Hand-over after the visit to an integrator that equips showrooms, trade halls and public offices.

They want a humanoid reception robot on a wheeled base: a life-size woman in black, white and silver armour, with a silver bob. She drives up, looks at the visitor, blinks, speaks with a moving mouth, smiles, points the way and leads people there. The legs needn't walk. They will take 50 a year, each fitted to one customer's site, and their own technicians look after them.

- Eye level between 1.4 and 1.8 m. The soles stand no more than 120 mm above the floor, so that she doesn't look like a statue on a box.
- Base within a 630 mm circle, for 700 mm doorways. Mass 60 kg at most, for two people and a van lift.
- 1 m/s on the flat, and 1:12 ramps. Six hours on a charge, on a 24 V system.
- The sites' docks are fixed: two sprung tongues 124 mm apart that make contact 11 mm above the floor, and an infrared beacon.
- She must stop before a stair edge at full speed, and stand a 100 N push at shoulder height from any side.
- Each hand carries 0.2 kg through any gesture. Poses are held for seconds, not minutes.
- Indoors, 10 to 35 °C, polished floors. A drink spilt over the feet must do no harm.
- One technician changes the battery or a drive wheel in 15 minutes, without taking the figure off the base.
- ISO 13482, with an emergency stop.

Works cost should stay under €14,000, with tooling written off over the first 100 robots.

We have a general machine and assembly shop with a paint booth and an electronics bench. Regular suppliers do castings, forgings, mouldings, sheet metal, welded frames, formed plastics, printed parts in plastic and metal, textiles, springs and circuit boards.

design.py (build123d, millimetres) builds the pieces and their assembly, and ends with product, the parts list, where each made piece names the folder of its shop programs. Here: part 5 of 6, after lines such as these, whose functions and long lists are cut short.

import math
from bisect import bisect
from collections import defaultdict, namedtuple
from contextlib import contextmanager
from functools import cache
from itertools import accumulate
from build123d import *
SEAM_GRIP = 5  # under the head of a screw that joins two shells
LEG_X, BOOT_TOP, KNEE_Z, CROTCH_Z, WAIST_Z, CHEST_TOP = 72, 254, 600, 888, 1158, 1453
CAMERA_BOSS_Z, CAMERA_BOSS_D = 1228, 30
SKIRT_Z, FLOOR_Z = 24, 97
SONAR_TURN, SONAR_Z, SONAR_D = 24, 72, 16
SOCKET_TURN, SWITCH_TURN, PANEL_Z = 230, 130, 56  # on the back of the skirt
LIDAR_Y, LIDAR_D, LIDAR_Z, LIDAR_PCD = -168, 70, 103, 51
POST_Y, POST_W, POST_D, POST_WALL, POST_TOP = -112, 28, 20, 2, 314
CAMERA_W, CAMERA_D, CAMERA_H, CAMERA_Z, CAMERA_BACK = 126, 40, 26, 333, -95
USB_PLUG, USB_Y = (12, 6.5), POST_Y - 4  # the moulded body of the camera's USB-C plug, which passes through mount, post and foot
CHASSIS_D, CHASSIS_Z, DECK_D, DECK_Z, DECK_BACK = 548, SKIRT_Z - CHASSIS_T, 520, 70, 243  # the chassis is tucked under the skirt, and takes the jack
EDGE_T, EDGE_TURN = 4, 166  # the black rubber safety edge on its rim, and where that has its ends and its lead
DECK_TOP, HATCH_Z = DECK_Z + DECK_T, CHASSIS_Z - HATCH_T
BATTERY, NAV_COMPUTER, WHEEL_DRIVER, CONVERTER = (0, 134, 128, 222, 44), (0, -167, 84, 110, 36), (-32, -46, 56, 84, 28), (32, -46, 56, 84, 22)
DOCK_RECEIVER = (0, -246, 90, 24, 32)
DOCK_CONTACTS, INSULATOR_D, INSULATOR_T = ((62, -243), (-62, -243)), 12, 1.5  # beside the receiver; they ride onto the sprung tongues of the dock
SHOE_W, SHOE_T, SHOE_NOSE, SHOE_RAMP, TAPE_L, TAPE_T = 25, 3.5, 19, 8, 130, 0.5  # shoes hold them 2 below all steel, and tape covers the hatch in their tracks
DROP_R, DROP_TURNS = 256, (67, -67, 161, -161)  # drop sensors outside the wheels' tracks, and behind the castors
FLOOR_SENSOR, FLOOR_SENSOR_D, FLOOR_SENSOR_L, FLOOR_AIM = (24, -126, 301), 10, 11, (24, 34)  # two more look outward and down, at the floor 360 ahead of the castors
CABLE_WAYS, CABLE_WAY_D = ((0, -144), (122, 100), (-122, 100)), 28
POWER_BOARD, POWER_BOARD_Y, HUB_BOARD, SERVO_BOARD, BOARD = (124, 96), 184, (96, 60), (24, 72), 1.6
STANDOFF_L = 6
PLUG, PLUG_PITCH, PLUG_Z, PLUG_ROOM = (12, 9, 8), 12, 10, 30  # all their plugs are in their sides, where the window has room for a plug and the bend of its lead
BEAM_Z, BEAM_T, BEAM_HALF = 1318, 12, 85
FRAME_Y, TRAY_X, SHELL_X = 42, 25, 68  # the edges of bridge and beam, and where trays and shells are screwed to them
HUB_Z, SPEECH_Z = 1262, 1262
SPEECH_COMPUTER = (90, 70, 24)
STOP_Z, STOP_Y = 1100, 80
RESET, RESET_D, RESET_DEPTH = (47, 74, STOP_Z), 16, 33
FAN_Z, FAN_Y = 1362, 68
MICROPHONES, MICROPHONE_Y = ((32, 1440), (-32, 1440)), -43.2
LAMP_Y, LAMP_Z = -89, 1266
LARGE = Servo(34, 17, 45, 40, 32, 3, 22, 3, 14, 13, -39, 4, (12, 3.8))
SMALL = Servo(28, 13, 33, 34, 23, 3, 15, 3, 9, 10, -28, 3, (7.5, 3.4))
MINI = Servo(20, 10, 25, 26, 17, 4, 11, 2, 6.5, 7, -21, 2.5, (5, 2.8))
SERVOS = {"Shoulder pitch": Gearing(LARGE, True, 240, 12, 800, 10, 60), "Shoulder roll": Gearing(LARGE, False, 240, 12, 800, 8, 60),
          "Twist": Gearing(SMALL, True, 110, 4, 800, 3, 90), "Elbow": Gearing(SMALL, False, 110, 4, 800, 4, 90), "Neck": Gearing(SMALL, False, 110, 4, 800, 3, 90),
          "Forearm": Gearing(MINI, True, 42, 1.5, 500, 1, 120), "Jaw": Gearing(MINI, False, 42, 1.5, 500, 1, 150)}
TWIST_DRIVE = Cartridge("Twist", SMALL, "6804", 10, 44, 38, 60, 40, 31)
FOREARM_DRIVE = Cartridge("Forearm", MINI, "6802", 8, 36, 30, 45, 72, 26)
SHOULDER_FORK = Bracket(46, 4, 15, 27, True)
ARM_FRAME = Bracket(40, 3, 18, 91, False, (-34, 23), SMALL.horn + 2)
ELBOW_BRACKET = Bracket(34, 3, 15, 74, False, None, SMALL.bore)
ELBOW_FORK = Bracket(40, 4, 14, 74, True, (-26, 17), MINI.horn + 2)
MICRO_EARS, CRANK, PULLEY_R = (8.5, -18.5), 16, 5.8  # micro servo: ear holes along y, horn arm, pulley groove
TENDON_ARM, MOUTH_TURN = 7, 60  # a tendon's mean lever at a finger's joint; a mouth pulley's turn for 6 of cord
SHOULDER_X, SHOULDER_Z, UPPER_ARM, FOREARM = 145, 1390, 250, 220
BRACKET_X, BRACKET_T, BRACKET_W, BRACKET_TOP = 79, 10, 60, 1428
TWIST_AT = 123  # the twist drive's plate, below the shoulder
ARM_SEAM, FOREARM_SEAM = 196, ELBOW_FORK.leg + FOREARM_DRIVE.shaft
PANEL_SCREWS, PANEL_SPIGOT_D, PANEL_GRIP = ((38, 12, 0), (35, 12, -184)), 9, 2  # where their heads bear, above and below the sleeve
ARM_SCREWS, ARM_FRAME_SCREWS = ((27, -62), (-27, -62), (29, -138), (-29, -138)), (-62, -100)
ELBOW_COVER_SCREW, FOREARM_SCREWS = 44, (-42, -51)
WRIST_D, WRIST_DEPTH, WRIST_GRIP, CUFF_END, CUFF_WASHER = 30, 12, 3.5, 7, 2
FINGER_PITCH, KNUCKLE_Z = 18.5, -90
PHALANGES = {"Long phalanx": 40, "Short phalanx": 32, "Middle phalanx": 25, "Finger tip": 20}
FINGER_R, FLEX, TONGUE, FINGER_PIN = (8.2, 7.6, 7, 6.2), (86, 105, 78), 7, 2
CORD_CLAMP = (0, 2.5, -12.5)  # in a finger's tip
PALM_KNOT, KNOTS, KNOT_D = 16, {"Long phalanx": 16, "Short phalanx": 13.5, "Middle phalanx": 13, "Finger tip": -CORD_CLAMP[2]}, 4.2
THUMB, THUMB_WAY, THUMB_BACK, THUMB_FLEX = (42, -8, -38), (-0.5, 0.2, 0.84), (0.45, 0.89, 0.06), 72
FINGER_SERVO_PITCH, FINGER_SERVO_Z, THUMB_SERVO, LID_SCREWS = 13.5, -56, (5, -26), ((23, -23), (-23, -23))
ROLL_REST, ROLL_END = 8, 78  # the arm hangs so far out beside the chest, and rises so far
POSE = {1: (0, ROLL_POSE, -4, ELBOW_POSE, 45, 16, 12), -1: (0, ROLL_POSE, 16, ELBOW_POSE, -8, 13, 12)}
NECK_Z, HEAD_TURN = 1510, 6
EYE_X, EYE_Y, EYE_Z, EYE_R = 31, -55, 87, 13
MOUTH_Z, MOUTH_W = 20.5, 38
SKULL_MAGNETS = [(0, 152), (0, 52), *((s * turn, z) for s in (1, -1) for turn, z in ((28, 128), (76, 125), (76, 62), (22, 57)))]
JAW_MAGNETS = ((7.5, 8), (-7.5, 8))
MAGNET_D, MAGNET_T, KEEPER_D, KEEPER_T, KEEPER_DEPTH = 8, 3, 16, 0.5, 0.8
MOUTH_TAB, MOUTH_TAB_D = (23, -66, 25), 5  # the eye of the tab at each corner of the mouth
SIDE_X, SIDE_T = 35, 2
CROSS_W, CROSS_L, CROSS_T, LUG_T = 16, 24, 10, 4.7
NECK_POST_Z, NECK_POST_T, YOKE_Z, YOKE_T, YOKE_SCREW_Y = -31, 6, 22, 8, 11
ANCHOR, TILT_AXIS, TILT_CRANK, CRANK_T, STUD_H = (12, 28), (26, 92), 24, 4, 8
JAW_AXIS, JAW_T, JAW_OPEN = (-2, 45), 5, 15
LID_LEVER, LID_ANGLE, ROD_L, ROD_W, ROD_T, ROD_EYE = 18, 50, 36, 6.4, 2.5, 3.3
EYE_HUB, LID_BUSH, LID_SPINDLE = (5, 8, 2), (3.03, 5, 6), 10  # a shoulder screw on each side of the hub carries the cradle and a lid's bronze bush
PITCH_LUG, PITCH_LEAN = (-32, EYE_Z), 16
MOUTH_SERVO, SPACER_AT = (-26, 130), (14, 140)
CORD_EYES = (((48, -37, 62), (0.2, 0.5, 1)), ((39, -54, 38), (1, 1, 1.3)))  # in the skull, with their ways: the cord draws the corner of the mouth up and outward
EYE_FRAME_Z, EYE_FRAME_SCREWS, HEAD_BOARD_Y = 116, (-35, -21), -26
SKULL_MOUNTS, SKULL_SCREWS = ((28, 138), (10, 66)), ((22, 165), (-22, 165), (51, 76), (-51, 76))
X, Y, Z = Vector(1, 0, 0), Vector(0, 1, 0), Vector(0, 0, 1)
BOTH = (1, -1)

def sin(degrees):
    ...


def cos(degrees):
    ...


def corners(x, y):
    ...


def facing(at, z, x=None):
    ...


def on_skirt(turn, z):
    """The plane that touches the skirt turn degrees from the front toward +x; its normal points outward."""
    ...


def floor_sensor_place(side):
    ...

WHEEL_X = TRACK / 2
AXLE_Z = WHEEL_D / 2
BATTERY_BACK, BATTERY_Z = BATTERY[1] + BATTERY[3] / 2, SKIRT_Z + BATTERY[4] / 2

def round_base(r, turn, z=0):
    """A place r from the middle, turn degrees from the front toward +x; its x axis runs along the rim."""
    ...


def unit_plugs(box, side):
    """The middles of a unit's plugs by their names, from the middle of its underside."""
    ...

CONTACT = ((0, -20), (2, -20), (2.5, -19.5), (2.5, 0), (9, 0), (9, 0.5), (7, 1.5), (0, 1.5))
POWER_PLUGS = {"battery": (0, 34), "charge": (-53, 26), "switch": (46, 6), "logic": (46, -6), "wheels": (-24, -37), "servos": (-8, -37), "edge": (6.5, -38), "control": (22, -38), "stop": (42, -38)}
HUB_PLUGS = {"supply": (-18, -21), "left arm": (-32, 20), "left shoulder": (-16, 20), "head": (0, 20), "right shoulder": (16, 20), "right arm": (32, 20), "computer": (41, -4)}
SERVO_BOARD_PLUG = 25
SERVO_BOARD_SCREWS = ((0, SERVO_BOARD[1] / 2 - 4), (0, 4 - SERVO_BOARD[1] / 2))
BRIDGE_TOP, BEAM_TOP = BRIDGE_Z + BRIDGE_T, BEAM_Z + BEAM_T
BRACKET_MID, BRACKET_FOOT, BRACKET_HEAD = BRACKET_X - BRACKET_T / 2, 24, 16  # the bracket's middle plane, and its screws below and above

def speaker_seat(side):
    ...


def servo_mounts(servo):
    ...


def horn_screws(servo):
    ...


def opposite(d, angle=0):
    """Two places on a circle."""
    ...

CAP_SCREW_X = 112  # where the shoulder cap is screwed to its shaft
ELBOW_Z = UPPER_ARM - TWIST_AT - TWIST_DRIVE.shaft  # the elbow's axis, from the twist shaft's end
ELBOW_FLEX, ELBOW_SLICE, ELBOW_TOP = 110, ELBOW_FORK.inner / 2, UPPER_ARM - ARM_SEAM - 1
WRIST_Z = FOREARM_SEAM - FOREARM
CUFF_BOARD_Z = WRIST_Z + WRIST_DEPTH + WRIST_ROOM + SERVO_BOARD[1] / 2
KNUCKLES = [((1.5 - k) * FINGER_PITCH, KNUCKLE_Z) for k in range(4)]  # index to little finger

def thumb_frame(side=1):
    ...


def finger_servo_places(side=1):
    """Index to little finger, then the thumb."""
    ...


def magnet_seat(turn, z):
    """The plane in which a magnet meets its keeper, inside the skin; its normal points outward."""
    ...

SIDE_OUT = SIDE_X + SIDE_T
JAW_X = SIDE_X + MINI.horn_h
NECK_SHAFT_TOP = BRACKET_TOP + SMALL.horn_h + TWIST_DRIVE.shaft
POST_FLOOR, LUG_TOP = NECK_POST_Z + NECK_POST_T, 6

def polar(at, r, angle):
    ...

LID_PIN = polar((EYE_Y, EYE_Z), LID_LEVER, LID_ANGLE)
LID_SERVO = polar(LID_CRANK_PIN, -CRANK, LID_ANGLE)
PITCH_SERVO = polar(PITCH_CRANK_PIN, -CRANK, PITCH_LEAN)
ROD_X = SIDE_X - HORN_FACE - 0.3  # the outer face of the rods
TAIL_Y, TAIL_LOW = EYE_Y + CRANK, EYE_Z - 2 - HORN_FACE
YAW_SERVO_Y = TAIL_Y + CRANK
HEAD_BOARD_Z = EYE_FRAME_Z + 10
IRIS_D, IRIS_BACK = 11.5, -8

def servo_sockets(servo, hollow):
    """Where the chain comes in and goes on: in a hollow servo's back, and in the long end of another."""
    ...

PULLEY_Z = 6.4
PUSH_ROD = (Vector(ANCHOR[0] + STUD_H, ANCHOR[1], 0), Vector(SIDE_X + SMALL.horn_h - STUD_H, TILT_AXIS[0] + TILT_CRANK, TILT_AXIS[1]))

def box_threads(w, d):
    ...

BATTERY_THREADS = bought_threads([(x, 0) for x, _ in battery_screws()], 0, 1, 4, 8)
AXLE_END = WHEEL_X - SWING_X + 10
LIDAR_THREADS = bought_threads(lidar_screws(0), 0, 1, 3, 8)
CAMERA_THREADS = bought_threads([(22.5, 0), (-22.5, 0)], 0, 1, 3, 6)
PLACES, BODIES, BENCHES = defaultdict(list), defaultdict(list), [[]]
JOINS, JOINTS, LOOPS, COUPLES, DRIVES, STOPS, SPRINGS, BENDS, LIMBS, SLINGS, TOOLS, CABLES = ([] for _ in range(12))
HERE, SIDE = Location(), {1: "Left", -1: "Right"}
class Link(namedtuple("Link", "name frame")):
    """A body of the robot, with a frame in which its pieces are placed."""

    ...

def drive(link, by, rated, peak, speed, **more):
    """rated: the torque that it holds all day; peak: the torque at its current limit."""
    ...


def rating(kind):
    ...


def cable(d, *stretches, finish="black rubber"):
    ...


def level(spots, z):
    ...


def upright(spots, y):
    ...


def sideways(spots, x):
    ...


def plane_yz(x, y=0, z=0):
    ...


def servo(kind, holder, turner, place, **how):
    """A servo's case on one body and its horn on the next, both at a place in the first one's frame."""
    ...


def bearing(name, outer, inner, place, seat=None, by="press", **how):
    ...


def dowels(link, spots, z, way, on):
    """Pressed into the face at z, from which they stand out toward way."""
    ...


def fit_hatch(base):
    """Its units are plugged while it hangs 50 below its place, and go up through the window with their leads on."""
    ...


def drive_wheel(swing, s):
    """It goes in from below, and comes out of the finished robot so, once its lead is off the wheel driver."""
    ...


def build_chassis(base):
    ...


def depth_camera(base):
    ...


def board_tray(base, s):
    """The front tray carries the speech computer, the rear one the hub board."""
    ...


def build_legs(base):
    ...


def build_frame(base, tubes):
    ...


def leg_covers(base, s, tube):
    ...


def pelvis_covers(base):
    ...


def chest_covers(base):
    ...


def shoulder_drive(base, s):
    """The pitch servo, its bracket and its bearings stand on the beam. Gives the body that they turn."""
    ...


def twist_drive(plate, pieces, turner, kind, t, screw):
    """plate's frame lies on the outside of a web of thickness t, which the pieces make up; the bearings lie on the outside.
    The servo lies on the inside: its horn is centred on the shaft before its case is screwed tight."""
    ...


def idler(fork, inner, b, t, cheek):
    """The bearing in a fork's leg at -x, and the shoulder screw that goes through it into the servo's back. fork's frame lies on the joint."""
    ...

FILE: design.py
def finger(hand, name, root, links, pose, servo_place, reach=FLEX[0], detour=()):
    """A pulley hauls in the tendon, which shuts the finger. A 1.5 mm polyurethane cord, stretched by an eighth, holds it open with 7 N mm.
    Between two knots the cord is one joint's own spring, so the joints bend in the ratio of those spans."""
    spans = [PALM_KNOT + KNOTS[links[0]], *(PHALANGES[a] - KNOTS[a] + KNOTS[b] for a, b in zip(links, links[1:]))]
    mount, ratio = hand.at(servo_place), round(TENDON_ARM * sum(spans) / spans[0] / PULLEY_R, 1)
    pulley = mount.hinge(f"{name} pulley", limits=(-ratio * pose, ratio * (reach - pose)))
    parts = [mount.add("Finger servo"), pulley.add("Finger servo pulley")]
    mount.step(parts)
    mount.screws("Tapping screw 2.2x6.5", [(0, y, 1.2) for y in MICRO_EARS], Z)
    chain = [hand.at(root).hinge(name, axis=-X, limits=(0, reach), pose=pose)]
    drive(chain[0], parts, 0.05, 0.14, FLEX[0])
    COUPLES.append({"follows": pulley.name, "drive": name, "ratio": ratio, "cable": True})
    with hand.at(root).bench(name, way=-Z):
        piece = chain[0].put(links[0])
        for last, following, span, joint in zip(links, links[1:], spans[1:], ("second joint", "third joint")):
            end, share = chain[-1].at(Pos(0, 0, -PHALANGES[last])), span / spans[0]
            chain.append(end.hinge(f"{name} {joint}", axis=-X, limits=(0, reach * share), pose=pose * share))
            COUPLES.append({"follows": chain[-1].name, "drive": name, "ratio": share, "cable": True})
            fork, piece = piece, chain[-1].put(following, way=-Z)
            end.put("Spring pin 2x12", plane_yz(-6), way=X, on=fork, by="press")
        chain[-1].screws("Tapping screw 2.2x4.5", [CORD_CLAMP], Y)
    tendon = [*pulley.via((-PULLEY_R, 0, PULLEY_Z)), *mount.via((-PULLEY_R, 5, PULLEY_Z), (-4.5, 11, PULLEY_Z - 0.4))]
    tendon += [*hand.via(*detour), *hand.at(root).via(*[(0, -4, 22)] * bool(detour))]
    aside = 0 if detour else -0.2 * root.position.X
    elastic = hand.at(root).via((aside, 7.5, PALM_KNOT), (aside, 4.4, PALM_KNOT - 1.5))
    tendon += hand.at(root).via((0.3 * aside, -4.6, 7.5))
    elastic += hand.at(root).via((0.3 * aside, 4, 8))
    for link, piece, r in zip(chain[:-1], links, FINGER_R[1:]):  # the tendon spans each joint from one channel's mouth to the next; the cord lies round the knuckle
        tendon += link.via((0, 2.4 - r, -TENDON_ARM), (0, 2.4 - r, 6 - PHALANGES[piece]))
        elastic += link.via((0, 4.2, -1), (0, 4.2, 4 - PHALANGES[piece]))
    clamp = (0, 3.3, CORD_CLAMP[2] + 2.2)
    cable(0.5, tendon, chain[-1].via((0, -3.8, -TENDON_ARM), (0, -2.5, -8.4), (0, 3, -8.4), clamp), finish="white plastic")
    cable(1.5, elastic, chain[-1].via((0, 4.2, -1), clamp), finish="white rubber")
    return mount


def build_hand(wrist, s):
    side, (*_, curl, thumb) = SIDE[s], POSE[s]
    with wrist.bench(f"{side.lower()} hand", way=-Z):
        palm = wrist.put(f"{side} palm")
        places = finger_servo_places(s)
        mounts = [finger(wrist, f"{side.lower()} thumb", thumb_frame(s).location, ("Short phalanx", "Finger tip"), thumb, places[4], THUMB_FLEX, [(s * 18, -7, -19), (s * 24, -5, -16)])]
        wrist.at(thumb_frame(s).location).put("Spring pin 2x16", facing((-8, 0, 0), X), way=X * s, on=palm, by="press")
        for k, (name, (x, z)) in enumerate(zip(("index", "middle finger", "ring finger", "little finger"), KNUCKLES)):
            mounts.append(finger(wrist, f"{side.lower()} {name}", Pos(s * x, 0, z), ("Long phalanx" if k < 2 else "Short phalanx", "Middle phalanx", "Finger tip"), curl, places[k]))
        for t in BOTH:
            wrist.put("Spring pin 2x32", facing((t * 2.5, 0, KNUCKLE_Z), X * t), way=X * t, on=palm, by="press")
        wrist.put(f"{side} palm lid", way=-Y)
        wrist.screws("Tapping screw 2.2x9.5", [(s * x, -10.5, z) for x, z in LID_SCREWS], -Y)
    for t in BOTH:
        wrist.screws("Tapping screw 2.9x9.5", [(t * (WRIST_D / 2 + WRIST_GRIP), 0, WRIST_DEPTH / 2)], X * t, travel=30)
    for k, mount in enumerate(mounts):
        x = s * (-4, 4, 2, 0, -2)[k]
        cable(1.2, wrist.via((2 * x, -7, 30), (x, -4, WRIST_DEPTH), (x, -4, -6), (2 * x, -11, -18), *[(3 * x, -11, -34)] * bool(k)), mount.via((0, -12, 5), (0, -12, 3.2)))


def sleeve(link, other, halves):
    """Stretch cloth over a joint. Its halves (piece, place, way, the copies that hold its hems) are sewn together and close by a zip;
    the hems lie on hook-and-loop tape, and only that is glued. The elbow's zip runs over its point, and the shoulder's zip and tapes lie
    on the inside of the arm, clear of the panel"""
    parts = [link.put(piece, place, way=way, travel=60) for piece, place, way, _ in halves]
    JOINS.append([*parts, "sew"])
    for part, (*_, holders) in zip(parts, halves):
        JOINS.extend([part, holder, "glue"] for holder in holders)
        SLINGS.append([part, link.name, other.name])

def build_forearm(upper, s):
    """From the elbow down; upper's frame lies on the elbow."""
    side, (*_, flex, palm_up, _, _) = SIDE[s], POSE[s]
    elbow = upper.hinge(f"{side.lower()} elbow", axis=-X, limits=(0, ELBOW_FLEX), pose=flex)
    cuff = elbow.at(Pos(0, 0, -FOREARM_SEAM) * Rot(0, 0, -90 * s)).hinge(f"{side.lower()} forearm twist", axis=Z * s, limits=(-80, 80), pose=palm_up)
    drive(elbow, servo("Elbow", upper, elbow, facing((SMALL.t / 2, 0, 0), X, -Y), way=-Z), *rating("Elbow"))
    covers, shells = {}, {}
    for t, piece in zip(BOTH, ("Elbow cover A", "Elbow cover B")):
        leg = ELBOW_BRACKET.inner / 2 + ELBOW_BRACKET.t
        upper.screws("Countersunk screw M3x10", [(t * leg, x, -y) for x, y in servo_mounts(SMALL)], X * t, travel=30)
        covers[t] = upper.put(piece, way=X * t, travel=60)
        upper.screws("Cap screw M3x8", [(t * (leg + 5), u * 8, ELBOW_COVER_SCREW) for u in BOTH], X * t, travel=30)
    with elbow.bench(f"{side.lower()} forearm", way=-Z):
        web = elbow.at(Pos(0, 0, -ELBOW_FORK.leg))
        _, fork = twist_drive(web, ("Elbow fork A", "Elbow fork B"), cuff, FOREARM_DRIVE, ELBOW_FORK.t, "Cap screw M2.5x10")
        cuff.put("Cuff inset", way=Y, on=cuff.put("Cuff", way=-Z))
        cuff.put("Cuff washer", Pos(0, 0, -CUFF_END - CUFF_WASHER), way=-Z)
        cuff.screws("Cap screw M2x40", level(horn_screws(MINI), -CUFF_END - CUFF_WASHER), -Z)
        cuff.put("Servo board", facing((0, BOARD, CUFF_BOARD_Z), -Y, X), way=-Z)
    leg = ELBOW_FORK.inner / 2 + ELBOW_FORK.t
    elbow.screws("Button screw M3x10", sideways(horn_screws(SMALL), leg), X, travel=30)
    idler(elbow, upper, ELBOW_FORK, SMALL.t, fork)
    for t, piece in zip(BOTH, ("Forearm shell A", "Forearm shell B")):
        shells[t] = elbow.put(piece, way=X * t, travel=60)
        elbow.screws("Cap screw M3x8", [(t * (leg + 4), 0, z) for z in FOREARM_SCREWS], X * t, travel=30)
    elbow.put(f"{side} forearm inset", way=X * s, on=shells[s])
    sleeve(upper, elbow, [(f"Elbow sleeve {half}", HERE, X * t, (covers[t], shells[t])) for t, half in zip(BOTH, "AB")])
    build_hand(cuff.at(Pos(0, 0, WRIST_Z)), s)
    TOOLS.append({"on": f"{side} palm-1", "at": cuff.point((0, -20, WRIST_Z - 60)), "payload_kg": 0.2})
    return elbow, cuff


def build_arm(pitch, s):
    side, (_, out, inward, *_) = SIDE[s], POSE[s]
    turn = Rot(0, 0, 90 - 90 * s)
    fork = pitch.at(turn * facing((0, 0, 0), X, Y))
    cheek = fork.put("Shoulder fork", Pos(0, 0, -SHOULDER_FORK.leg))
    fork.screws("Cap screw M3x50", level(horn_screws(LARGE), SHOULDER_FORK.t - SHOULDER_FORK.leg), Z)
    roll = pitch.hinge(f"{side.lower()} shoulder roll", axis=-Y * s, limits=(ROLL_REST, ROLL_END), pose=out)
    twist = roll.hinge(f"{side.lower()} upper-arm twist", (0, 0, -UPPER_ARM), -Z * s, (-60, 60), inward)
    arm = roll.at(turn)
    with arm.bench(f"{side.lower()} arm", way=X):
        web = arm.at(facing((0, 0, -TWIST_AT), Z, Y))
        twist_drive(web, ("Arm frame A", "Arm frame B"), twist, TWIST_DRIVE, ARM_FRAME.t, "Cap screw M3x10")
        bracket_web = twist.at(facing((0, 0, ELBOW_Z), -Z, X))
        bracket_web.put("Elbow bracket", HERE, Rot(0, 0, 180))
        bracket_web.screws("Cap screw M3x40", level(horn_screws(SMALL), ELBOW_BRACKET.t), Z)
        elbow, cuff = build_forearm(twist, s)
        drive(roll, servo("Shoulder roll", arm, pitch, facing((0, LARGE.t / 2, 0), Y, -X)), *rating("Shoulder roll"))
        for t in BOTH:
            arm.screws("Button screw M4x10", upright(servo_mounts(LARGE), t * (ARM_FRAME.inner / 2 + ARM_FRAME.t)), Y * t)
    fork.screws("Button screw M3x10", sideways(horn_screws(LARGE), SHOULDER_FORK.inner / 2 + SHOULDER_FORK.t), X)
    idler(fork, roll, SHOULDER_FORK, LARGE.t, cheek)
    lean = X * s * sin(ROLL_REST + 2)  # away from the chest
    back = roll.put(f"{side} upper arm back", way=(Y + lean).normalized())
    roll.screws("Cap screw M3x8", [(0, ARM_FRAME.inner / 2 + ARM_FRAME.t + 5, z) for z in ARM_FRAME_SCREWS], Y)
    front = roll.put(f"{side} upper arm front", first=[(lean - Y) * 60], way=X * s)
    roll.screws("Tapping screw 2.9x16", upright(ARM_SCREWS, SEAM_GRIP), Y)
    shaft = f"Shoulder shaft-{BOTH.index(s) + 1}"
    sleeve(Link(roll.name, pitch.frame), pitch, [(f"Shoulder sleeve {'AB'[s < 0]}", HERE, (lean - Y).normalized(), (front, shaft)), (f"Shoulder sleeve {'AB'[s > 0]}", Rot(0, 0, 180), (lean + Y).normalized(), (back, shaft))])
    roll.put(f"{side} arm panel", way=X * s)
    roll.screws("Tapping screw 2.9x9.5", [(s * x, y, z) for x, y, z in PANEL_SCREWS], X * s)
    pitch.put("Shoulder cap", turn, way=(Z + lean).normalized())
    pitch.screws("Cap screw M3x8", [(s * (CAP_SCREW_X - SHOULDER_X), 0, LARGE.horn / 2 + 2.05)], Z)
    wire_arm(s, pitch, arm, twist, elbow, cuff)

# ---------------------------------------------------------------- assembly: neck and head

def neck_drive(base):
    yaw = base.hinge("neck yaw", (0, 0, NECK_Z), Z, (-35, 35), HEAD_TURN)
    with base.bench("neck drive"):
        twist_drive(base.at(Pos(0, 0, BRACKET_TOP + SMALL.horn_h) * Rot(180, 0, 0)), ["Neck plate"], yaw, TWIST_DRIVE, SMALL.horn_h, "Cap screw M3x10")
    base.screws("Button screw M4x10", level(corners(BRACKET_MID, BRACKET_HEAD), BRACKET_TOP + SMALL.horn_h), Z)
    return yaw


def micro_servo(holder, name, place, turn=0, output="Face servo arm", screw="2.2x4.5"):
    """A micro servo in its cut-out."""
    mount = holder.at(place)
    horn = mount.hinge(name, **({"limits": (0, MOUTH_TURN)} if output == "Mouth servo pulley" else {}))
    parts = [mount.add(output.rsplit(" ", 1)[0]), horn.add(output, Rot(0, 0, turn))]
    mount.step(parts)
    mount.screws(f"Tapping screw {screw}", [(0, y, 1.2) for y in MICRO_EARS], Z)
    return horn, parts


def on_plate(x, at, out, long_end):
    """A servo's place on a side plate: its output points out along x, and its long end lies long_end degrees up from +y."""
    return facing((x, *at), X * out, Vector(0, -cos(long_end), -sin(long_end)).cross(X * out))


def face_rod(head, s, name, at, long_end, crank, pin):
    """A micro servo on the inside of a side plate, whose arm points crank degrees up from +y, with its rod toward a pin."""
    arm, parts = micro_servo(head, f"{name} crank", on_plate(s * SIDE_X, at, -s, long_end), -s * (crank - long_end))
    arm, end = Link(arm.name, head.frame), Vector(s * ROD_X, *polar(at, CRANK, crank))
    link = Link(arm.hinge(f"{name} rod", end, X).name, head.frame)
    link.put("Face rod", facing(end, -X * s, Vector(end.X, *pin) - end), way=-X * s)
    arm.screws("Shoulder screw 3x3", [end - X * s * (ROD_T + 0.2)], -X * s)
    return link, parts


def side_unit(head, jaw, s):
    """A side plate with its servos. Gives the tilt servo's crank and parts, and the face's rods with their servos."""
    side, rods = SIDE[s].lower(), {}
    head.put(f"{SIDE[s]} side plate", plane_yz(SIDE_X if s > 0 else -SIDE_OUT))
    crank = Link(head.hinge(f"{side} tilt crank", (s * SIDE_X, *TILT_AXIS), X).name, head.frame)
    tilt = servo("Neck", head, crank, on_plate(s * SIDE_X, TILT_AXIS, s, 90), way=-X * s)
    head.screws("Button screw M3x8", [(s * SIDE_OUT, TILT_AXIS[0] + x, TILT_AXIS[1] - y) for x, y in servo_mounts(SMALL)], X * s)
    drive(*micro_servo(head, f"{side} mouth corner", on_plate(s * SIDE_OUT, MOUTH_SERVO, s, 0), output="Mouth servo pulley"), 0.07, 0.2, 340)
    rods[f"{side} eyelid"] = face_rod(head, s, f"{side} eyelid", LID_SERVO, 90, LID_ANGLE, LID_PIN)
    if s > 0:
        drive(jaw, servo("Jaw", head, jaw, on_plate(SIDE_X, JAW_AXIS, 1, 0), way=-X), *rating("Jaw"))
        head.screws("Cap screw M2.5x8", [(SIDE_OUT, JAW_AXIS[0] - y, JAW_AXIS[1] + x) for x, y in servo_mounts(MINI)], X)
    else:
        rods["eye pitch"] = face_rod(head, s, "eye pitch", PITCH_SERVO, 0, PITCH_LEAN, PITCH_LUG)
    return crank, tilt, rods


def eye_unit(head):
    """Both eyes pitch in one cradle and turn by one link bar; each lid has its own servo."""
    frame, centre = head.put("Eye frame"), (0, EYE_Y, EYE_Z)
    head.put("Eye hub", plane_yz(-EYE_HUB[1] / 2, EYE_Y, EYE_Z), way=X, on=frame)
    cradle = Link(head.hinge("eye pitch", centre, X, (-15, 15)).name, head.frame)
    lids, bushes, end = {s: head.hinge(f"{SIDE[s].lower()} eyelid", centre, X, (0, 45)) for s in BOTH}, {}, EYE_HUB[1] / 2 + LID_SPINDLE
    with head.bench("eye cradle", way=-Z):
        cradle.put("Eye cradle")
        arm, parts = micro_servo(cradle, "eye yaw crank", facing((0, YAW_SERVO_Y, EYE_Z - 2), -Z, -Y), 90, screw="2.2x6.5")
    for s, lid in lids.items():
        with lid.bench(f"{lid.name} spindle", first=[X * s * 8], way=-Y):
            bushes[s] = lid.put("Lid bush", facing(X * s * (end - 0.1), -X * s))
            head.screws("Shoulder screw 3x10", [(s * end, EYE_Y, EYE_Z)], X * s)
    eyes = [cradle.hinge(name, (s * EYE_X, EYE_Y, EYE_Z), Z, limits) for s, name, limits in ((1, "eye yaw", (-30, 30)), (-1, "right eye yaw", None))]
    for eye in eyes:
        eyeball = eye.put("Eyeball", way=-Y)
        eye.put("Spring pin 2x24", Pos(0, 0, -12), way=-Z, on=eyeball, by="press")
        eye.put("Eye camera", way=-Y, on=eyeball)
    under = TAIL_LOW - 0.3 - ROD_T
    bar = Link(Link(eyes[0].name, head.frame).hinge("eye link", (EYE_X, TAIL_Y, under)).name, head.frame)
    bar.put("Eye link", Pos(0, TAIL_Y, under), way=-Z)
    for link, x in ((eyes[0], EYE_X), (eyes[1], -EYE_X), (arm, 0)):
        Link(link.name, head.frame).screws("Shoulder screw 3x3", [(x, TAIL_Y, under - 0.2)], -Z)
    bar.loop(eyes[1], (-EYE_X, TAIL_Y, under), Z)
    bar.loop(arm, (0, TAIL_Y, under), Z, type="slot", along=bar.way(Y))
    drive(eyes[0], parts, 0.07, 0.2, 300)
    pins = {"eye pitch": (cradle, -1, PITCH_LUG)}
    for s, lid in lids.items():
        lid.put(f"{SIDE[s]} eyelid", on=bushes[s])
        pins[lid.name] = (Link(lid.name, head.frame), s, LID_PIN)
    head.put("Servo board", Pos(0, HEAD_BOARD_Y, HEAD_BOARD_Z))
    head.screws("Tapping screw 2.2x6.5", [(0, HEAD_BOARD_Y + y, HEAD_BOARD_Z + BOARD) for _, y in SERVO_BOARD_SCREWS], Z)
    return pins


def push_rod(yaw, crank, s):
    """From a tilt servo's crank down to the neck post."""
    low, high = (Vector(s * p.X, p.Y, p.Z) for p in PUSH_ROD)
    link, post = Link(f"{SIDE[s].lower()} push rod", crank.frame), Link(yaw.name, crank.frame)
    JOINTS.append({"name": link.name, "type": "ball", "on": crank.name, "moves": link.name, "at": crank.point(high), "axis": crank.way((low - high).normalized()), "range": [-30, 30]})
    link.loop(post, low, type="ball")
    with crank.bench(link.name, way=X * s):
        along = (high - low).normalized()
        crank.step([link.add("Push rod", facing(low, along, X - along * along.X)), post.add("Ball stud", facing(low - X * s * STUD_H, X * s)), crank.add("Ball stud", facing(high + X * s * STUD_H, -X * s))])
        crank.put("Tilt crank", on_plate(s * (SIDE_X + SMALL.horn_h), TILT_AXIS, s, 0), way=X * s)
    crank.screws("Button screw M3x10", [(s * (SIDE_X + SMALL.horn_h + CRANK_T), TILT_AXIS[0] + y, TILT_AXIS[1] + z) for y, z in horn_screws(SMALL)], X * s)


def with_magnets(link, piece, spots, **how):
    """Gives the piece's copy, and those of the magnets that are glued into it."""
    with link.bench(f"{piece.lower()} with magnets", **how):
        holder = link.put(piece)
        return holder, [link.at(magnet_seat(*spot).location).put("Magnet", Pos(0, 0, -MAGNET_T), travel=30, on=holder) for spot in spots]


def face_skin(head, magnets):
    """The jaw takes lip and chin with it by its two magnets and stretches the cheeks; the chin is drawn as a flap that opens with it"""
    with head.bench("face skin with keepers", way=-Y):
        keepers = head.put("Skin keeper", *(magnet_seat(*spot).location for spot in (*SKULL_MAGNETS, *JAW_MAGNETS)))
        skin = head.put("Face skin", way=-Y)
    JOINS.extend([*([skin, keeper, "overmould"] for keeper in keepers), *([keeper, magnet, "magnet"] for keeper, magnet in zip(keepers, magnets))])
    LIMBS.append({"name": "chin", "of": skin, "box": [[-70, -110, -30], [70, 0, MOUTH_Z]], "at": [0, *JAW_AXIS], "axis": [1, 0, 0], "range": [0, JAW_OPEN], "with": keepers[len(magnets):]})
    return skin


def build_head(base, yaw, yoke):
    with yaw.bench("neck riser"):
        dowels(yaw, opposite(SMALL.pcd, 90), NECK_POST_Z, Z, yaw.put("Neck riser", Pos(0, 0, NECK_SHAFT_TOP - NECK_Z)))
    post = yaw.put("Neck post")
    yaw.screws("Cap screw M3x60", level(horn_screws(SMALL), POST_FLOOR), Z)
    sleeve = base.put("Neck sleeve", Pos(0, 0, CHEST_TOP), on=yoke)  # it closes at the back, and sits in the collar, by hook-and-loop tape
    cross = yaw.hinge("neck pitch", axis=X, limits=(-27, 27))
    head = cross.hinge("neck roll", axis=Y, limits=(-25, 25))
    jaw = Link(head.hinge("jaw", (0, *JAW_AXIS), X, (0, JAW_OPEN), after={"chin": JAW_OPEN}).name, head.frame)
    cross.put("Neck cross")
    yaw.put("Dowel pin 4x26", plane_yz(-13), way=X, on=post, by="press")
    units = {}
    with head.bench("head frame"):
        with head.bench("eye unit"):
            pins = eye_unit(head)
        for s in BOTH:
            with head.bench(f"{SIDE[s].lower()} side plate", way=X * s):
                units[s] = side_unit(head, jaw, s)
            head.screws("Tapping screw 2.9x9.5", [(s * SIDE_OUT, y, EYE_FRAME_Z) for y in EYE_FRAME_SCREWS], X * s)
        head.put("Head yoke", way=-Z)
        head.put("Head spacer", plane_yz(-SIDE_X, *SPACER_AT))
        for s in BOTH:
            head.screws("Button screw M3x8", sideways([SPACER_AT, *((t * YOKE_SCREW_Y, YOKE_Z + YOKE_T / 2) for t in BOTH)], s * SIDE_OUT), X * s)
        for name, (link, parts) in {**units[1][2], **units[-1][2]}.items():
            moved, s, pin = pins[name]
            moved.screws("Shoulder screw 3x3", [(s * (ROD_X + 0.2), *pin)], X * s)
            link.loop(moved, (s * ROD_X, *pin))
            drive(moved, parts, *((0.07, 0.2, 400) if "lid" in name else (0.1, 0.28, 300)))
    for s in BOTH:
        cross.screws("Shoulder screw 4x6", [(0, s * (CROSS_L / 2 + 6), 0)], Y * s)
    chin, _ = with_magnets(jaw, "Jaw", JAW_MAGNETS, first=[-Z * 14], way=-Y)
    jaw.screws("Cap screw M2x10", [(JAW_X + JAW_T, JAW_AXIS[0] + y, JAW_AXIS[1] + z) for y, z in horn_screws(MINI)], X)
    bearing("624", jaw, head, facing((-JAW_X, *JAW_AXIS), -X), chin, "glue", way=-X)
    head.screws("Shoulder screw 4x8", [(-SIDE_OUT - 8, *JAW_AXIS)], -X)
    head.put("Nut M3", facing((-SIDE_X, *JAW_AXIS), X), first=[X * 8], way=Y)
    # Both servos share both axes. With pitch and roll at their ratings at once, the harder worked one gives 1.35 N m, and 2.6 at the peak
    for s, (driven, other) in zip(BOTH, ((cross, head), (head, cross))):
        push_rod(yaw, units[s][0], s)
        drive(driven, units[s][1], 1.3, 2.5, 60, **{"with": other.name})
    back = head.put("Skull back", way=Y)
    for s in BOTH:
        head.screws("Tapping screw 2.9x6.5", sideways(SKULL_MOUNTS, s * (SIDE_OUT + 3)), X * s)
    _, magnets = with_magnets(head, "Skull front", SKULL_MAGNETS, way=-Y)
    head.screws("Tapping screw 2.9x16", upright(SKULL_SCREWS, SEAM_GRIP), Y)
    skin = face_skin(head, magnets)
    for piece in ("Left lashes", "Right lashes", "Left eyebrow", "Right eyebrow"):
        head.put(piece, way=-Y, on=skin, by="sew")  # punched into the silicone hair by hair, and drawn as solid tufts
    head.put("Wig", on=back)  # it lifts off its hook-and-loop pads, and only those are glued
    BENDS.extend([[sleeve, chin], [sleeve, skin]])
    return head


# ---------------------------------------------------------------- cables
# Rails
#   24 V   battery, 20 Ah -> power board, 20 A fuse. The charge socket and the dock contacts feed it through a diode and a 5 A fuse.
#   24 V   switched: 5 A fuse -> power switch -> stop circuit, and supply converter -> 12 V 5 A (both computers, fan) and 5 V 3 A (sensors, by the computers' ports).
#   24 V   motors, 17 A: two 30 A relays in series -> a 10 A fuse to the wheel driver, and one up the left leg to the hub board.
#    6 V   3 A: a step-down converter on each of the three servo boards, fed by the 24 V of its chain.
# Stop
#   Each of the stop button's two contacts feeds the coil of one relay, and one channel of the wheel driver's safe stop.
#   The power board's supervisor closes the relays only on the reset button, once it has found neither welded, and after charging the rail through a resistor.
#   It drops them too when the safety edge is pressed or its lead is broken. Within a metre of a person the robot creeps at 0.3 m/s, with 2.4 J.
#   Without power the hub motors' springs brake with 123 N in all, against 44 N on a 1:12 ramp.
#   The first relay then lays the rail on a braking resistor, so that the arms and the head sink slowly against their own motors.
# Loads
#   2 hub motors with Hall sensors, encoders and brakes, 4.5 A each from the rail and 10 A in their phases: wheel driver; CAN to the navigation computer.
#   10 arm servos, 3 neck servos and the jaw servo, each with its driver and encoder: the hub board's five chains (24 V, ground, RS-485), each with a fast 2 A fuse.
#   At the servos' current limits a shoulder's chain takes 1.6 A, the rest of an arm 1.7 A and the head 1.4 A; the hub's plugs bear 3 A, and every plug and core after them 2 A or more.
#   10 finger servos and 6 face servos, 0.5 A each: the servo board in each cuff and in the head, at the ends of their chains.
#   Lidar, depth camera, 2 ultrasonic sensors, 2 floor sensors, 4 drop sensors, dock receiver, supervisor: navigation computer. Ethernet and 12 V go up the right leg.
#   2 eye cameras, chest camera, 2 microphones, 2 speakers, status lamp, fan, hub board: speech computer.
# The chains wear a braided sleeve through the joints; each lead is drawn as one round cable with all its cores

def wire_base(base):
    run = lambda d, *points: cable(d, base.via(*points))
    height = DECK_TOP + STANDOFF_L + BOARD + 3

    def from_drawer(name, side, dx, dy):
        """From a plug of the power board, through a loop on the deck that lets the drawer out, and down a way."""
        (x, y), (way_x, way_y), front = POWER_PLUGS[name], CABLE_WAYS[1], POWER_BOARD_Y - POWER_BOARD[1] / 2
        at_side = [(side * u, POWER_BOARD_Y + y, height) for u in (POWER_BOARD[0] / 2, 80)]
        start = at_side if name in ("charge", "switch", "logic") else [(x, front, height), (x, 122, 86), (side * 58, 112 + dy, 86), (side * 84, 134 + dy, 88)]
        return [*start, *((side * (u + dx), v + dy, z) for u, v, z in ((112, 176, 92), (152, 160, 96), (150, 116, 104), (way_x + 5, way_y, 98), (way_x, way_y, DECK_TOP), (way_x, way_y, 62)))]

    def plug(box, side, name):
        return Vector(*box[:2], CHASSIS_Z) + unit_plugs(box, side)[name] + X * side * PLUG[0] / 2

    def to_hatch(d, box, side, name, *way):
        """Along a way on that side, over a loop that lets the hatch down, and round into a unit's plug inside the window."""
        return [*((side * x, y, z) for x, y, z in way), *(plug(box, side, name) + Vector(side * sin(a), 0, 1 - cos(a)) * max(3 * d, 8) for a in (90, 60, 30, 0))]

    for s in BOTH:
        x, back = s * 3.6, BATTERY_BACK + 12
        cable(3.5, base.via((x, BATTERY_BACK, BATTERY_Z), (x, back - 8, BATTERY_Z + 1), (x, back, BATTERY_Z + 14), (x, back, height - 12), (x, back - 12, height + 1), (x, POWER_BOARD_Y + POWER_BOARD[1] / 2, height + 1)),
              finish="red plastic" if s > 0 else "black plastic")
    run(5, *from_drawer("wheels", -1, -4, -4), *to_hatch(5, WHEEL_DRIVER, -1, "supply", (116, 76, 38), (114, 40, 28), (114, 4, 30), (112, -20, 46), (102, -38, 56), (91, -45, 52)))
    run(3, *from_drawer("control", -1, 4, -4), *to_hatch(3, WHEEL_DRIVER, -1, "safe stop", (122, 76, 38), (120, 40, 27), (120, 0, 27), (116, -36, 36), (98, -54, 48), (85, -58, 44)))
    run(2, *from_drawer("control", -1, 0, 4), *to_hatch(2, NAV_COMPUTER, -1, "supervisor", (125, 72, 34), (125, 20, 27), (126, -60, 30), (92, -100, 54), (70, -138, 57), (63, -158, 48)))
    run(4, *from_drawer("logic", 1, 5, -4), *to_hatch(4, CONVERTER, 1, "supply", (122, 76, 38), (118, 40, 28), (116, 4, 30), (110, -20, 46), (98, -38, 56), (87, -45, 50)))
    for d, side, name, box, end in ((4, 1, "supply", CONVERTER, "computer"), (3, -1, "CAN", WHEEL_DRIVER, "CAN")):  # these pass under the shaft, and ride with the hatch
        a, b = plug(NAV_COMPUTER, side, name), plug(box, side, end)
        run(d, a, a + (side * 12, 3), a + (side * 25, 15, -1), *(b + Vector(side * sin(turn), cos(turn) - 1) * 12 for turn in (90, 60, 30, 0)))
    run(2.5, *from_drawer("edge", 1, 4, 5), (116, 110, 40), (96, 132, 30), (80, 165, 30), (70, 215, 35), (69, 243, 35), *(round_base(CHASSIS_D / 2 - u, EDGE_TURN, z).position for u, z in ((13, 28), (8, 21), (0, 20))))
    for name, side, turn, depth in (("charge", -1, SOCKET_TURN, 16), ("switch", 1, SWITCH_TURN, 18)):
        run(3, *from_drawer(name, side, 6, 6)[:4], *(on_skirt(turn, PANEL_Z).offset(-d).origin + Z * z for d, z in ((26, 26), (27, 7), (depth, 0))))
    for s, (x, y) in zip(BOTH, DOCK_CONTACTS):
        run(2.5, *from_drawer("charge", -1, 5 * s, 5), (-128, 68, 44 + 2 * s), (-130, -40, 42 + 2 * s), (-108, -100, 54 + 2 * s), (-80, -146, 58 + 2 * s), (-74, -210, 56 + 4 * s), *[(-40, y, 63), (x - 16, y, 62)] * (s > 0),
            (x, y, 42), (x, y, CHASSIS_Z - SHOE_T - CONTACT[0][1]))
    for s, way in ((1, ((-126, -4, 61), (-118, -26, 56), (-96, -64, 54), (-40, -68, 44), (20, -44, 52), (70, -26, 57), (83, -23, 52))),
                   (-1, ((126, -4, 61), (121, -18, 56), (124, -44, 52), (114, -60, 56), (98, -54, 61), (89, -39, 54)))):
        motor = Link("swing arms", HERE).via((s * (WHEEL_X - AXLE_END), 0, AXLE_Z), (s * 138, 0, AXLE_Z))
        cable(5, motor, base.via(*to_hatch(5, WHEEL_DRIVER, -1, f"{SIDE[s].lower()} motor", *way)))  # it is tied nowhere, and draws out with its wheel
        sonar, side, rear = on_skirt(s * SONAR_TURN, SONAR_Z), *(round_base(DROP_R, s * turn, SKIRT_Z + 8).position for turn in DROP_TURNS[::2])
        run(2.5, sonar.offset(-14).origin, sonar.offset(-24).origin - Z * 6, *to_hatch(2.5, NAV_COMPUTER, s, "sonar", (92, -228, 44), (82, -232, 34), (74, -228, 46), (69, -220, 57), (63, -211, 50)))
        run(2, side, side + Z * 8, *to_hatch(2, NAV_COMPUTER, s, "side drop", (226, -118, 42), (200, -134, 30), (165, -128, 27), (135, -120, 27), (104, -120, 32), (82, -130, 50), (66, -136, 44)))
        run(2, rear, rear + Z * 8, *to_hatch(2, NAV_COMPUTER, s, "rear drop", (74, 215, 30), (78, 165, 26), (92, 130, 26), (104, 70, 26), (98, -10, 26), (100, -70, 28), (84, -100, 51), (70, -128, 53), (63, -146, 45)))
    run(3, (0, -234, 54), (0, -222, 54), *to_hatch(3, NAV_COMPUTER, 1, "dock", (-8, -202, 56), (6, -188, 57), (30, -192, 59), (50, -187, 60), (62, -185, 50)))
    run(4, (0, LIDAR_Y, LIDAR_Z), (0, LIDAR_Y + 2, 92), (0, LIDAR_Y + 14, 87), (0, CABLE_WAYS[0][1], 76),
        *to_hatch(4, NAV_COMPUTER, 1, "lidar", (-2, -146, 65), (-6, -158, 58), (2, -176, 59), (24, -182, 64), (52, -176, 63), (65, -173, 52)))
    run(4, (0, USB_Y, CAMERA_Z - CAMERA_H / 2), (0, USB_Y, POST_TOP - 24), (0, POST_Y, 120), (0, POST_Y, 72),
        *to_hatch(4, NAV_COMPUTER, 1, "camera", (3, -118, 60), (10, -134, 56), (16, -160, 56), (32, -171, 56), (52, -164, 58), (65, -161, 50)))
    for s in BOTH:
        run(1.5, (floor_sensor_place(s) * Pos(0, 0, -FLOOR_SENSOR_L)).position, (s * 19.5, USB_Y - 1, 314), (s * 16, USB_Y - 1, 318.5), (s * 10, USB_Y - 1, 318.5), (s * 7.5, USB_Y - 1, 313), (s * 7, USB_Y, 290),
            (s * 3, POST_Y + 3, 120), (s * 3, POST_Y + 3, 68), *to_hatch(1.5, NAV_COMPUTER, s, "floor", (12, -114, 57), (34, -134, 54), (24, -186, 54), (50, -197, 57), (61, -197, 49)))
    leg = lambda s, y: [(s * LEG_X, y, DECK_Z - 4), (s * LEG_X, y, 120), (s * LEG_X, y, BRIDGE_TOP + 4)]
    run(6, *from_drawer("servos", 1, -4, -4), (110, 68, 48), (102, 24, 44), (84, -2, 48), *leg(1, -4), (68, 12, 1100), (63, 36, 1150), (52, 54, 1185), (22, 54, 1206), hub_plug("supply"))
    run(4, *from_drawer("stop", 1, -6, 3), (114, 66, 56), (104, 30, 52), (84, 8, 52), *leg(1, 5), (56, 16, 1092), (24, 25, 1100), (6, 28, STOP_Z), (4, STOP_Y - 47, STOP_Z))
    run(2.5, (14, STOP_Y - 47, STOP_Z + 6), (22, 24, STOP_Z + 6), (38, 24, STOP_Z + 5), (RESET[0] - 1, 32, STOP_Z + 1), Vector(RESET) - Y * RESET_DEPTH)
    run(5, (-45, -30, 1250), (-62, -28, 1230), (-66, -14, 1150), *leg(-1, -4)[::-1], *to_hatch(5, NAV_COMPUTER, -1, "Ethernet", (66, -18, 50), (28, -66, 50), (58, -120, 60), (68, -164, 62), (69, -181, 53)))
    run(4, (-45, -30, 1274), (-64, -24, 1250), (-66, -4, 1150), *leg(-1, 5)[::-1], *to_hatch(4, CONVERTER, 1, "trunk", (-62, 3, 52), (-40, -6, 49), (0, -20, 48), (30, -44, 43), (68, -36, 53), (81, -34, 48)))
    # The computers' service lead ends behind the tail cap
    run(4, *to_hatch(4, NAV_COMPUTER, -1, "service", (74, DECK_BACK, 60), (78, 165, 60), (90, 128, 60), (106, 70, 50), (106, -10, 29), (108, -66, 31), (100, -100, 54), (76, -148, 54), (68, -169, 49)))


def hub_plug(name):
    """The plugs lie flat on the board and face its edges."""
    x, z = HUB_PLUGS[name]
    x, z = (HUB_BOARD[0] / 2, z) if name == "computer" else (x, math.copysign(HUB_BOARD[1] / 2, z))
    return (-x, FRAME_Y + STANDOFF_L + BOARD + 3, HUB_Z + z)


def wire_trunk(base):
    run = lambda d, *points: cable(d, base.via(*points))
    run(3, hub_plug("computer"), (-60, 51, HUB_Z - 4), (-68, 38, HUB_Z - 2), (-50, 0, HUB_Z), (-34, -18, HUB_Z))
    for pole, finish in zip(BOTH, ("red plastic", "black plastic")):
        fan = ((-30, -18, 1285), (-44, 10, 1300), (-54, 28, BEAM_Z), (-52, 30, 1338), (-32, 50, 1350), (-20, FAN_Y - 6, FAN_Z - 10))
        lamp = ((8, -32, 1227), (8, -34, 1206), (8, -54, 1204), (6, -66, 1250), (0, -74, LAMP_Z), (0, LAMP_Y + 8, LAMP_Z))
        for points, apart in ((fan, Y), (lamp, X)):
            cable(1.2, base.via(*(Vector(p) + apart * pole * 0.8 for p in points)), finish=finish)
    run(3, (0, -32, 1227), (0, -34, 1206), (0, -52, 1202), (0, -68, 1222), (0, -90, CAMERA_BOSS_Z))
    for s, (x, z) in zip(BOTH, MICROPHONES):
        run(2, (s * 30, -32, 1227), (s * 50, -30, 1190), (s * 66, -34, 1130), speaker_seat(s).from_local_coords((0, 26, -9)), speaker_seat(s).from_local_coords((0, 17, -4)))
        run(1.5, (s * 45, -30, 1288), (s * 52, -28, 1304), (s * 52, -28, 1340), (s * 44, -32, 1410), (x, -31, z - 4), (x, MICROPHONE_Y + 5, z))


def sockets(kind, copy):
    """A servo's two sockets: for each, the points of a lead that leaves it."""
    case = f"{kind} servo-{copy}"
    holder = Link(next(name for name, parts in BODIES.items() if case in parts), PLACES[f"{kind} servo"][copy - 1])
    return [holder.via(socket.origin, socket.offset(2).origin) for socket in servo_sockets(*SERVOS[kind][:2])]


def through_bore(kind, copy):
    """The lead from a hollow servo's second socket, in a half circle to its bore."""
    size, start = SERVOS[kind].size, sockets(kind, copy)[1]
    r, back = -servo_sockets(size, True)[1].origin.Y / 2, -size.t - 2
    return [*start, *Link(start[0][0], PLACES[f"{kind} servo"][copy - 1]).via(*((0, -r - r * cos(a), back - r * sin(a)) for a in (45, 90, 135, 180)), (0, 0, 0))]

def wire_arm(s, pitch, arm, twist, elbow, cuff):
    """Two chains of ready-made leads, one for the shoulder and one for all below it; their plugs pass the hollow shafts of the three turning joints."""
    base, fork, k = Link("base", HERE), Link(pitch.name, pitch.frame * Rot(0, 0, 90 - 90 * s)), BOTH.index(s) + 1
    into = lambda kind, copy=k, which=0: sockets(kind, copy)[which][::-1]
    round_nose = lambda y: [*fork.via((-42, y, 3), (-30.5, y, 4), (-23.1, y, 0.9), (-20, y, -6.5), (-20, y, -15)), *arm.via((-26, y, -38))]
    cable(4, base.via(hub_plug(f"{SIDE[s].lower()} shoulder"), (s * 20, 53, 1304), (s * 44, 54, 1310), (s * 62, 44, 1304), (s * 54, 26, BEAM_Z - 4), (s * 50, 25, 1338), (s * 24, 20, 1348), (s * 22, 4, 1351)), into("Shoulder pitch"))
    cable(3.5, through_bore("Shoulder pitch", k), round_nose(-1.8 * s), arm.via((-22, -s, -55), (-8, 0, -56)), into("Shoulder roll", which=1))
    cable(3.5, base.via(hub_plug(f"{SIDE[s].lower()} arm"), (s * 36, 53, 1301), (s * 50, 54, 1302), (s * 62, 44, 1298), (s * 54, 31, BEAM_Z - 6), (s * 51, 30, 1338), (s * 30, 26, 1358), (s * 16, 14, 1376),
                        (s * 22, 4, SHOULDER_Z), (s * 36, 3, SHOULDER_Z + 2), (s * BRACKET_X, 3, SHOULDER_Z + 2)), round_nose(1.8 * s), arm.via((-21, 3 * s, -54), (-10, 2 * s, -62), (10, 0, -62), (24, 0, -72)), into("Twist", k + 1))
    cable(3.5, through_bore("Twist", k + 1), twist.via((0, 0, ELBOW_Z), (0, 0, 78), (0, -3, 55)), into("Elbow", which=1))
    cable(3, sockets("Elbow", k)[0], twist.via((0, 8, 44), (0, 20, 44), (0, 25, 28), (0, 23, 6), (0, 16, -15), (0, -6, -22)), elbow.via((0, -2, -33), (0, -12, -37.5), (0, -19, -38)), into("Forearm"))
    cable(2.5, through_bore("Forearm", k), cuff.via((0, 0, -CUFF_END - CUFF_WASHER), (0, -6, -20), (0, -12, -30), (0, -8, CUFF_BOARD_Z + SERVO_BOARD_PLUG)))


def wire_head(base, yaw, head):
    neck = lambda x: [base.via((x, 0, BRACKET_TOP - SMALL.t - 2), (x, 0, BRACKET_TOP)), yaw.via((x, 0, POST_FLOOR + 2), (x - 3, -10, -15), (x - 14, -21, -2)), head.via((x - 14, -23, 26))]
    jaw, left, right = sockets("Jaw", 1), sockets("Neck", 1), sockets("Neck", 2)
    cable(4, base.via(hub_plug("head"), (0, 53, 1310), (0, 50, 1340), (0, 30, 1374)), sockets("Twist", 1)[0][::-1])
    cable(3, through_bore("Twist", 1)[:-2], *neck(1.6), head.via((-4, -14, 42), (2, 20, 42), (12, 33, 42)), jaw[0][::-1])
    cable(3, jaw[1], head.via((12, 34, 52), (0, 46, 76), (2, 48, 122), (12, 38, 136)), left[1][::-1])
    cable(3, left[0], head.via((10, 24, 136), (-10, 28, 136)), right[0][::-1])
    cable(3, right[1], head.via((-16, 22, 142), (-8, 12, 150), (0, HEAD_BOARD_Y + SERVO_BOARD_PLUG + 1, 144), (0, HEAD_BOARD_Y + SERVO_BOARD_PLUG, HEAD_BOARD_Z + 8)))
    cable(3, base.via((-20, -30, 1297), (-46, -28, 1304), (-52, -28, 1324), (-44, -28, 1342), (-24, -20, 1360), (-4, -4, 1378)), *neck(-1.6), head.via((-12, -16, 62), (0, -10, 72)))
    lead = lambda x, *points: cable(1.2, head.via((x, -44, HEAD_BOARD_Z + 10), (1.6 * x, -36, HEAD_BOARD_Z + 16), *points))
    for s, eye in zip(BOTH, ("eye yaw", "right eye yaw")):
        lead(s * 6, (s * 20, -16, 134), (s * 26, -14, MOUTH_SERVO[1]))
        lead(s * 8, (s * 18, -10, 128), (s * 28, -10, 110), (s * 32, -14, 102))
        cable(1, head.via((0, -10, 72), (s * 10, -8, 84), (s * 17, -14, 98), (s * 19, -30, 96), (s * 26, -37, 93)), Link(eye, head.frame).via((s * EYE_X + 3.4, EYE_Y + 16, EYE_Z + 3.8), (s * EYE_X + 3.4, EYE_Y + IRIS_BACK, EYE_Z + 3.8)))
        pulley = Link(f"{SIDE[s].lower()} mouth corner", head.frame)  # its cord is sewn through the skin's tab; the skin is drawn at rest there
        way = [*(Vector(p) + Vector(along).normalized() * t * 2.5 for p, along in CORD_EYES for t in BOTH), MOUTH_TAB]
        cable(0.5, pulley.via((s * (SIDE_OUT + PULLEY_Z), MOUTH_SERVO[0] - PULLEY_R, MOUTH_SERVO[1])), head.via(*((s * x, y, z) for x, y, z in way)), finish="white plastic")
    lead(-4, (-16, -6, 126), (-18, -6, 76), (-31, -12, 60), (-33, -20, 55), (-33, -24, PITCH_SERVO[1] + 4))
    cable(1.2, head.via((4, -40, HEAD_BOARD_Z + 10), (15, -14, 136), (15, -10, 112)), Link("eye pitch", head.frame).via((10, YAW_SERVO_Y, EYE_Z + 9)))


def build_robot():
    base = Link("base", HERE)
    swing = build_chassis(base)
    tubes = build_legs(base)
    for s in BOTH:
        drive_wheel(swing, s)
    fit_hatch(base)
    build_frame(base, tubes)
    shoulders = {s: shoulder_drive(base, s) for s in BOTH}
    yaw = neck_drive(base)
    for s in BOTH:
        board_tray(base, s)
    pelvis_covers(base)
    for s in BOTH:
        leg_covers(base, s, tubes[s])
    yoke = chest_covers(base)
    depth_camera(base)
    for s in BOTH:
        build_arm(shoulders[s], s)
    wire_head(base, yaw, build_head(base, yaw, yoke))
    wire_base(base)
    wire_trunk(base)


# ---------------------------------------------------------------- the list of pieces

def both(*names):
    return [f"{side} {name}" for name in names for side in SIDE.values()]


WHITE, BLACK, GUNMETAL, SILVER = "#eceeef paint", "#15161a paint", "#3a3e44 paint", "#c0c4ca paint"
MADE = (  # material, finish, pieces
    ("ABS", "#e4eaec paint", ["Base cover"]),
    ("PA12", "#e4eaec paint", ["Tail cap"]),
    ("PA12", WHITE, [*both("boot", "hip front", "hip back", "arm panel", "palm", "palm lid"), "Yoke front", "Yoke back", "Shoulder cap", "Forearm shell A", "Forearm shell B", "Cuff", *PHALANGES]),
    ("PA12", BLACK, [*both("shin front", "shin back", "upper arm front", "upper arm back", "forearm inset"), "Chest front", "Chest back", "Elbow cover A", "Elbow cover B", "Cuff inset", "Belt", "Zip pull", "Lidar plinth", "Camera mount"]),
    ("PA12", GUNMETAL, [*both("thigh front", "thigh back", "outer boot stud", "inner boot stud"), "Pelvis front", "Pelvis back"]),
    ("PA12", SILVER, [*both("knee plate", "knee cap", "thigh strip", "hip oval", "waist plate", "rib plate", "piston", "hip chain", "groin stud", "clasp"),
                      "Breastplate", "Pelvis plate", "Crotch guard", "Navel plate", "Belly plate", "Drop stud", "Round stud", "Thigh disc"]),
    ("PA12", "#c8341f paint", both("strap front", "strap back")),
    ("PA12", "#e9c9b8 paint", both("eyelid")),
    ("PA12", "white plastic", ["Cable bush", "Drawer bush", "Drain pipe", "Contact insulator", "Contact shoe", "Skull front", "Skull back", "Jaw", "Eye frame", "Eye cradle", "Eye link", "Face rod"]),
    ("resin", "white plastic", ["Eyeball"]),
    ("resin", "#d9779f plastic", ["Chevron"]),
    ("resin", "#17181c plastic", ["Dock window"]),
    ("silicone", "#efd2c3 plastic", ["Face skin"]),
    ("fabric", "#111214 plastic", ["Neck sleeve", *(f"{joint} sleeve {half}" for joint in ("Shoulder", "Elbow") for half in "AB")]),
    ("mild steel S235", "zinc steel", ["Battery drawer", "Board hatch", "Deck", "Tube flange", "Leg tube", "Spine tube"]),
    ("mild steel S235", BLACK, ["Chassis plate"]),
    ("steel C45", "blackened steel", ["Anti roll shaft"]),
    ("spring steel", "spring steel", ["Wheel spring"]),
    ("stainless steel 430", "stainless steel", ["Skin keeper"]),
    ("brass C360", "brass", ["Dock contact"]),
    ("aluminium 6061-T6", "#4a4d52 paint", ["Camera post"]),
    ("aluminium 6061-T6", "aluminium", ["Pillar", "Cover post", "Spring seat", "Pivot block", "Swing arm", "Axle cap", "Post foot", "Pelvis bridge", "Clamp cap", "Shoulder beam", "Shoulder bracket", "Neck plate", "Neck riser", "Neck post", "Neck cross", "Head yoke",
                                        "Head spacer", "Eye hub", "Tilt crank", "Cuff washer", *both("side plate"), *(f"{kind} {part}" for kind in ("Shoulder", "Twist", "Forearm") for part in ("housing", "spacer", "inner spacer", "shaft"))]),
    ("aluminium 5052-H32", "aluminium", ["Front tray", "Rear tray", "Shoulder fork", "Arm frame A", "Arm frame B"]),
    ("aluminium 5052-H32", BLACK, ["Elbow bracket", "Elbow fork A", "Elbow fork B"]),
    ("FR4", "green plastic", ["Power board", "Hub board", "Servo board"]),
)
STANDARDS = {"Cap screw": "ISO4762", "Button screw": "ISO7380", "Countersunk screw": "ISO10642", "Tapping screw": "TAPPING", "Dowel pin": "ISO2338", "Nut": "ISO4032"}


def unit(name, grams, finish="black plastic", material="ABS", threads=()):
    return {"bought": name, "grams": grams, "finish": finish, "material": material, **({"threads": list(threads)} if threads else {})}


def male(d, pitch, z0, z1):
    return {"male": True, "d": d, "pitch": pitch, "from": [0, 0, z0], "to": [0, 0, z1]}


def female(d, pitch, z0, z1):
    return {**male(d, pitch, z0, z1), "male": False}


def steel(name, grams, *threads):
    return unit(name, grams, "zinc steel", "steel", threads)


def cased(name, grams, w, d, finish="aluminium"):
    return unit(name, grams, finish, "aluminium", box_threads(w, d))


def servo_name(kind):
    g, (rated, peak, _) = SERVOS[kind], rating(kind)
    build = "hollow-shaft joint module with off-axis encoder" if g.hollow else "bus servo with output encoder"
    return f"{build}, 24 V, RS-485, 2 A plugs, brushless motor {g.motor} mN m, {g.ratio}:1, {rated} N m continuous, limited to {peak} N m"


HUB_MOTOR, CASTOR = "hub motor wheel 130 mm, 24 V 100 W 5 N m, Hall sensors, encoder and spring-applied brake 4 N m", "swivel castor, 50 mm polyurethane wheel, 17 trail, 70 high, plate 60 x 60, 40 kg"
STOP_BUTTON, DEPTH_CAMERA = "latching mushroom emergency stop for a 22 mm hole, two NC contacts", "depth camera, USB 5 V 2 W"
MICRO_SERVO, BALL_LINK, SOCKET = "metal-geared micro servo 6 V 0.2 N m", "ball link rod with two M3 ball studs", "GX16 panel socket, 2 pins, 24 V 5 A"
WINCH_SERVO = "metal-geared micro winch servo 6 V 0.2 N m, 360 degrees"
SONAR, SWITCH, RESET_BUTTON = "ultrasonic range sensor 5 V, M16 barrel", "round rocker switch, M20 barrel, 24 V 10 A", "momentary push button, M16 barrel, 24 V 3 A"
BOUGHT = {
    "Battery": unit("lithium-ion battery 24 V 20 Ah with BMS, thermistor and 30 A fuse", 3200, "blue plastic", "aluminium", BATTERY_THREADS),
    "Navigation computer": cased("fanless navigation computer 12 V 15 W with IMU and Wi-Fi", 420, *NAV_COMPUTER[2:4]),
    "Wheel driver": cased("two-channel brushless driver 24 V 2 x 10 A, CAN, safe stop input, two brake outputs", 190, *WHEEL_DRIVER[2:4]),
    "Supply converter": cased("DC-DC converter 24 V to 12 V 5 A and 5 V 3 A", 170, *CONVERTER[2:4]),
    "Dock receiver": cased("infrared dock receiver 5 V", 55, *DOCK_RECEIVER[2:4], "black plastic"),
    "Speech computer": cased("speech and vision computer 12 V 15 W with audio amplifier", 220, *SPEECH_COMPUTER[:2]),
    "Drop sensor": unit("time-of-flight drop sensor 5 V", 2),
    "Floor sensor": unit("time-of-flight range sensor 5 V, 2 m, 10 mm barrel", 2),
    "Lidar": unit("360 degree lidar 5 V 2 W, 25 m", 170, threads=LIDAR_THREADS),
    "Depth camera": unit(DEPTH_CAMERA, 125, "#d5d8db paint", "aluminium", CAMERA_THREADS),
    "Depth camera glass": unit(DEPTH_CAMERA, 12, "#101114 plastic", "glass"),
    "Ultrasonic sensor": unit(SONAR, 6, threads=[male(SONAR_D, 1, 0, -14)]),
    "Sensor nut": unit(SONAR, 0.5, threads=[female(SONAR_D, 1, 0, 3)]),
    "Power switch": unit(SWITCH, 6, threads=[male(20, 1, 0, -18)]),
    "Switch nut": unit(SWITCH, 0.6, threads=[female(20, 1, 0, 3)]),
    "Charge socket": steel(SOCKET, 14, male(16, 1, 0, -16)),
    "Socket nut": steel(SOCKET, 3, female(16, 1, 0, 3)),
    "Stop button": unit(STOP_BUTTON, 30, "red plastic", "PA6", [male(22, 1.5, 0, -14)]),
    "Stop button nut": unit(STOP_BUTTON, 2, material="PA6", threads=[female(22, 1.5, 0, 6)]),
    "Stop contacts": unit(STOP_BUTTON, 28, material="PA6"),
    "Reset button": steel(RESET_BUTTON, 16, male(RESET_D, 1, 0, -15)),
    "Reset button nut": steel(RESET_BUTTON, 2.4, female(RESET_D, 1, 0, 3)),
    "Fan": unit("fan 40 x 10, 12 V 1 W", 14),
    "Speaker": steel("speaker 40 mm square, 18 deep, 4 ohm 3 W, four holes 33 apart", 44),
    "Microphone": unit("electret microphone 6 mm", 0.3),
    "Status lamp": unit("LED 5 mm with resistor, 5 V 20 mA", 0.3, "clear"),
    "Chest camera": unit("USB camera module 14 mm, 5 V 1 W", 4),
    "Eye camera": unit("eye camera 5 V 0.5 W under an acrylic iris", 0.6, "#3b2a22 plastic", "acrylic"),
    "Hub motor axle": steel(HUB_MOTOR, 1190),
    "Hub motor wheel": unit(HUB_MOTOR, 1000, "black rubber", "aluminium"),
    "Castor plate": steel(CASTOR, 86),
    "Castor fork": steel(CASTOR, 93),
    "Castor wheel": unit(CASTOR, 33, "grey rubber", "rubber"),
    "Pivot bush": steel("flanged composite bush 15 x 17 x 9, flange 23", 5),
    "Spring pin 5x24": steel("spring pin ISO 8752 5 x 24", 2.3),
    "Safety edge": unit("self-adhesive rubber safety edge 8 x 4, 1720 long, with 8k2 end resistor and lead", 50, "black rubber", "rubber"),
    "Hatch tape": unit("self-adhesive polyester insulating tape 25 x 0.5", 2.2, "white plastic", "PET"),
    "Hole plug": unit("rubber blanking plug for a 14 mm hole", 1.5, "black rubber", "rubber"),
    "Lid bush": unit("sintered bronze bush 3 x 5 x 6", 0.5, "bronze", "sintered bronze"),
    "Bumper": {"bought": "FOOT 10x3"},
    "Magnet": {"bought": f"MAGNET {MAGNET_D}x{MAGNET_T}"},
    "Clinch standoff": {"bought": "STANDOFF M3x6"},
    "Push rod": steel(BALL_LINK, 6),
    "Ball stud": steel(BALL_LINK, 2, male(3, 0.5, 0, -4)),
    "Wig": unit("silver bob wig, synthetic fibre on a net cap", 190, "#d9d7dc plastic", "fabric"),
    **{name: unit("synthetic hair for lashes", 0.1, "#221a18 plastic", "fabric") for name in both("lashes")},
    **{name: unit("synthetic hair for an eyebrow", 0.1, "#6b5548 plastic", "fabric") for name in both("eyebrow")},
    **{f"{kind} servo": unit(name, 6) for kind, name in (("Finger", WINCH_SERVO), ("Mouth", WINCH_SERVO), ("Face", MICRO_SERVO))},
    **{f"{kind} servo pulley": unit(WINCH_SERVO, 0.5, "white plastic", "PA6") for kind in ("Finger", "Mouth")},
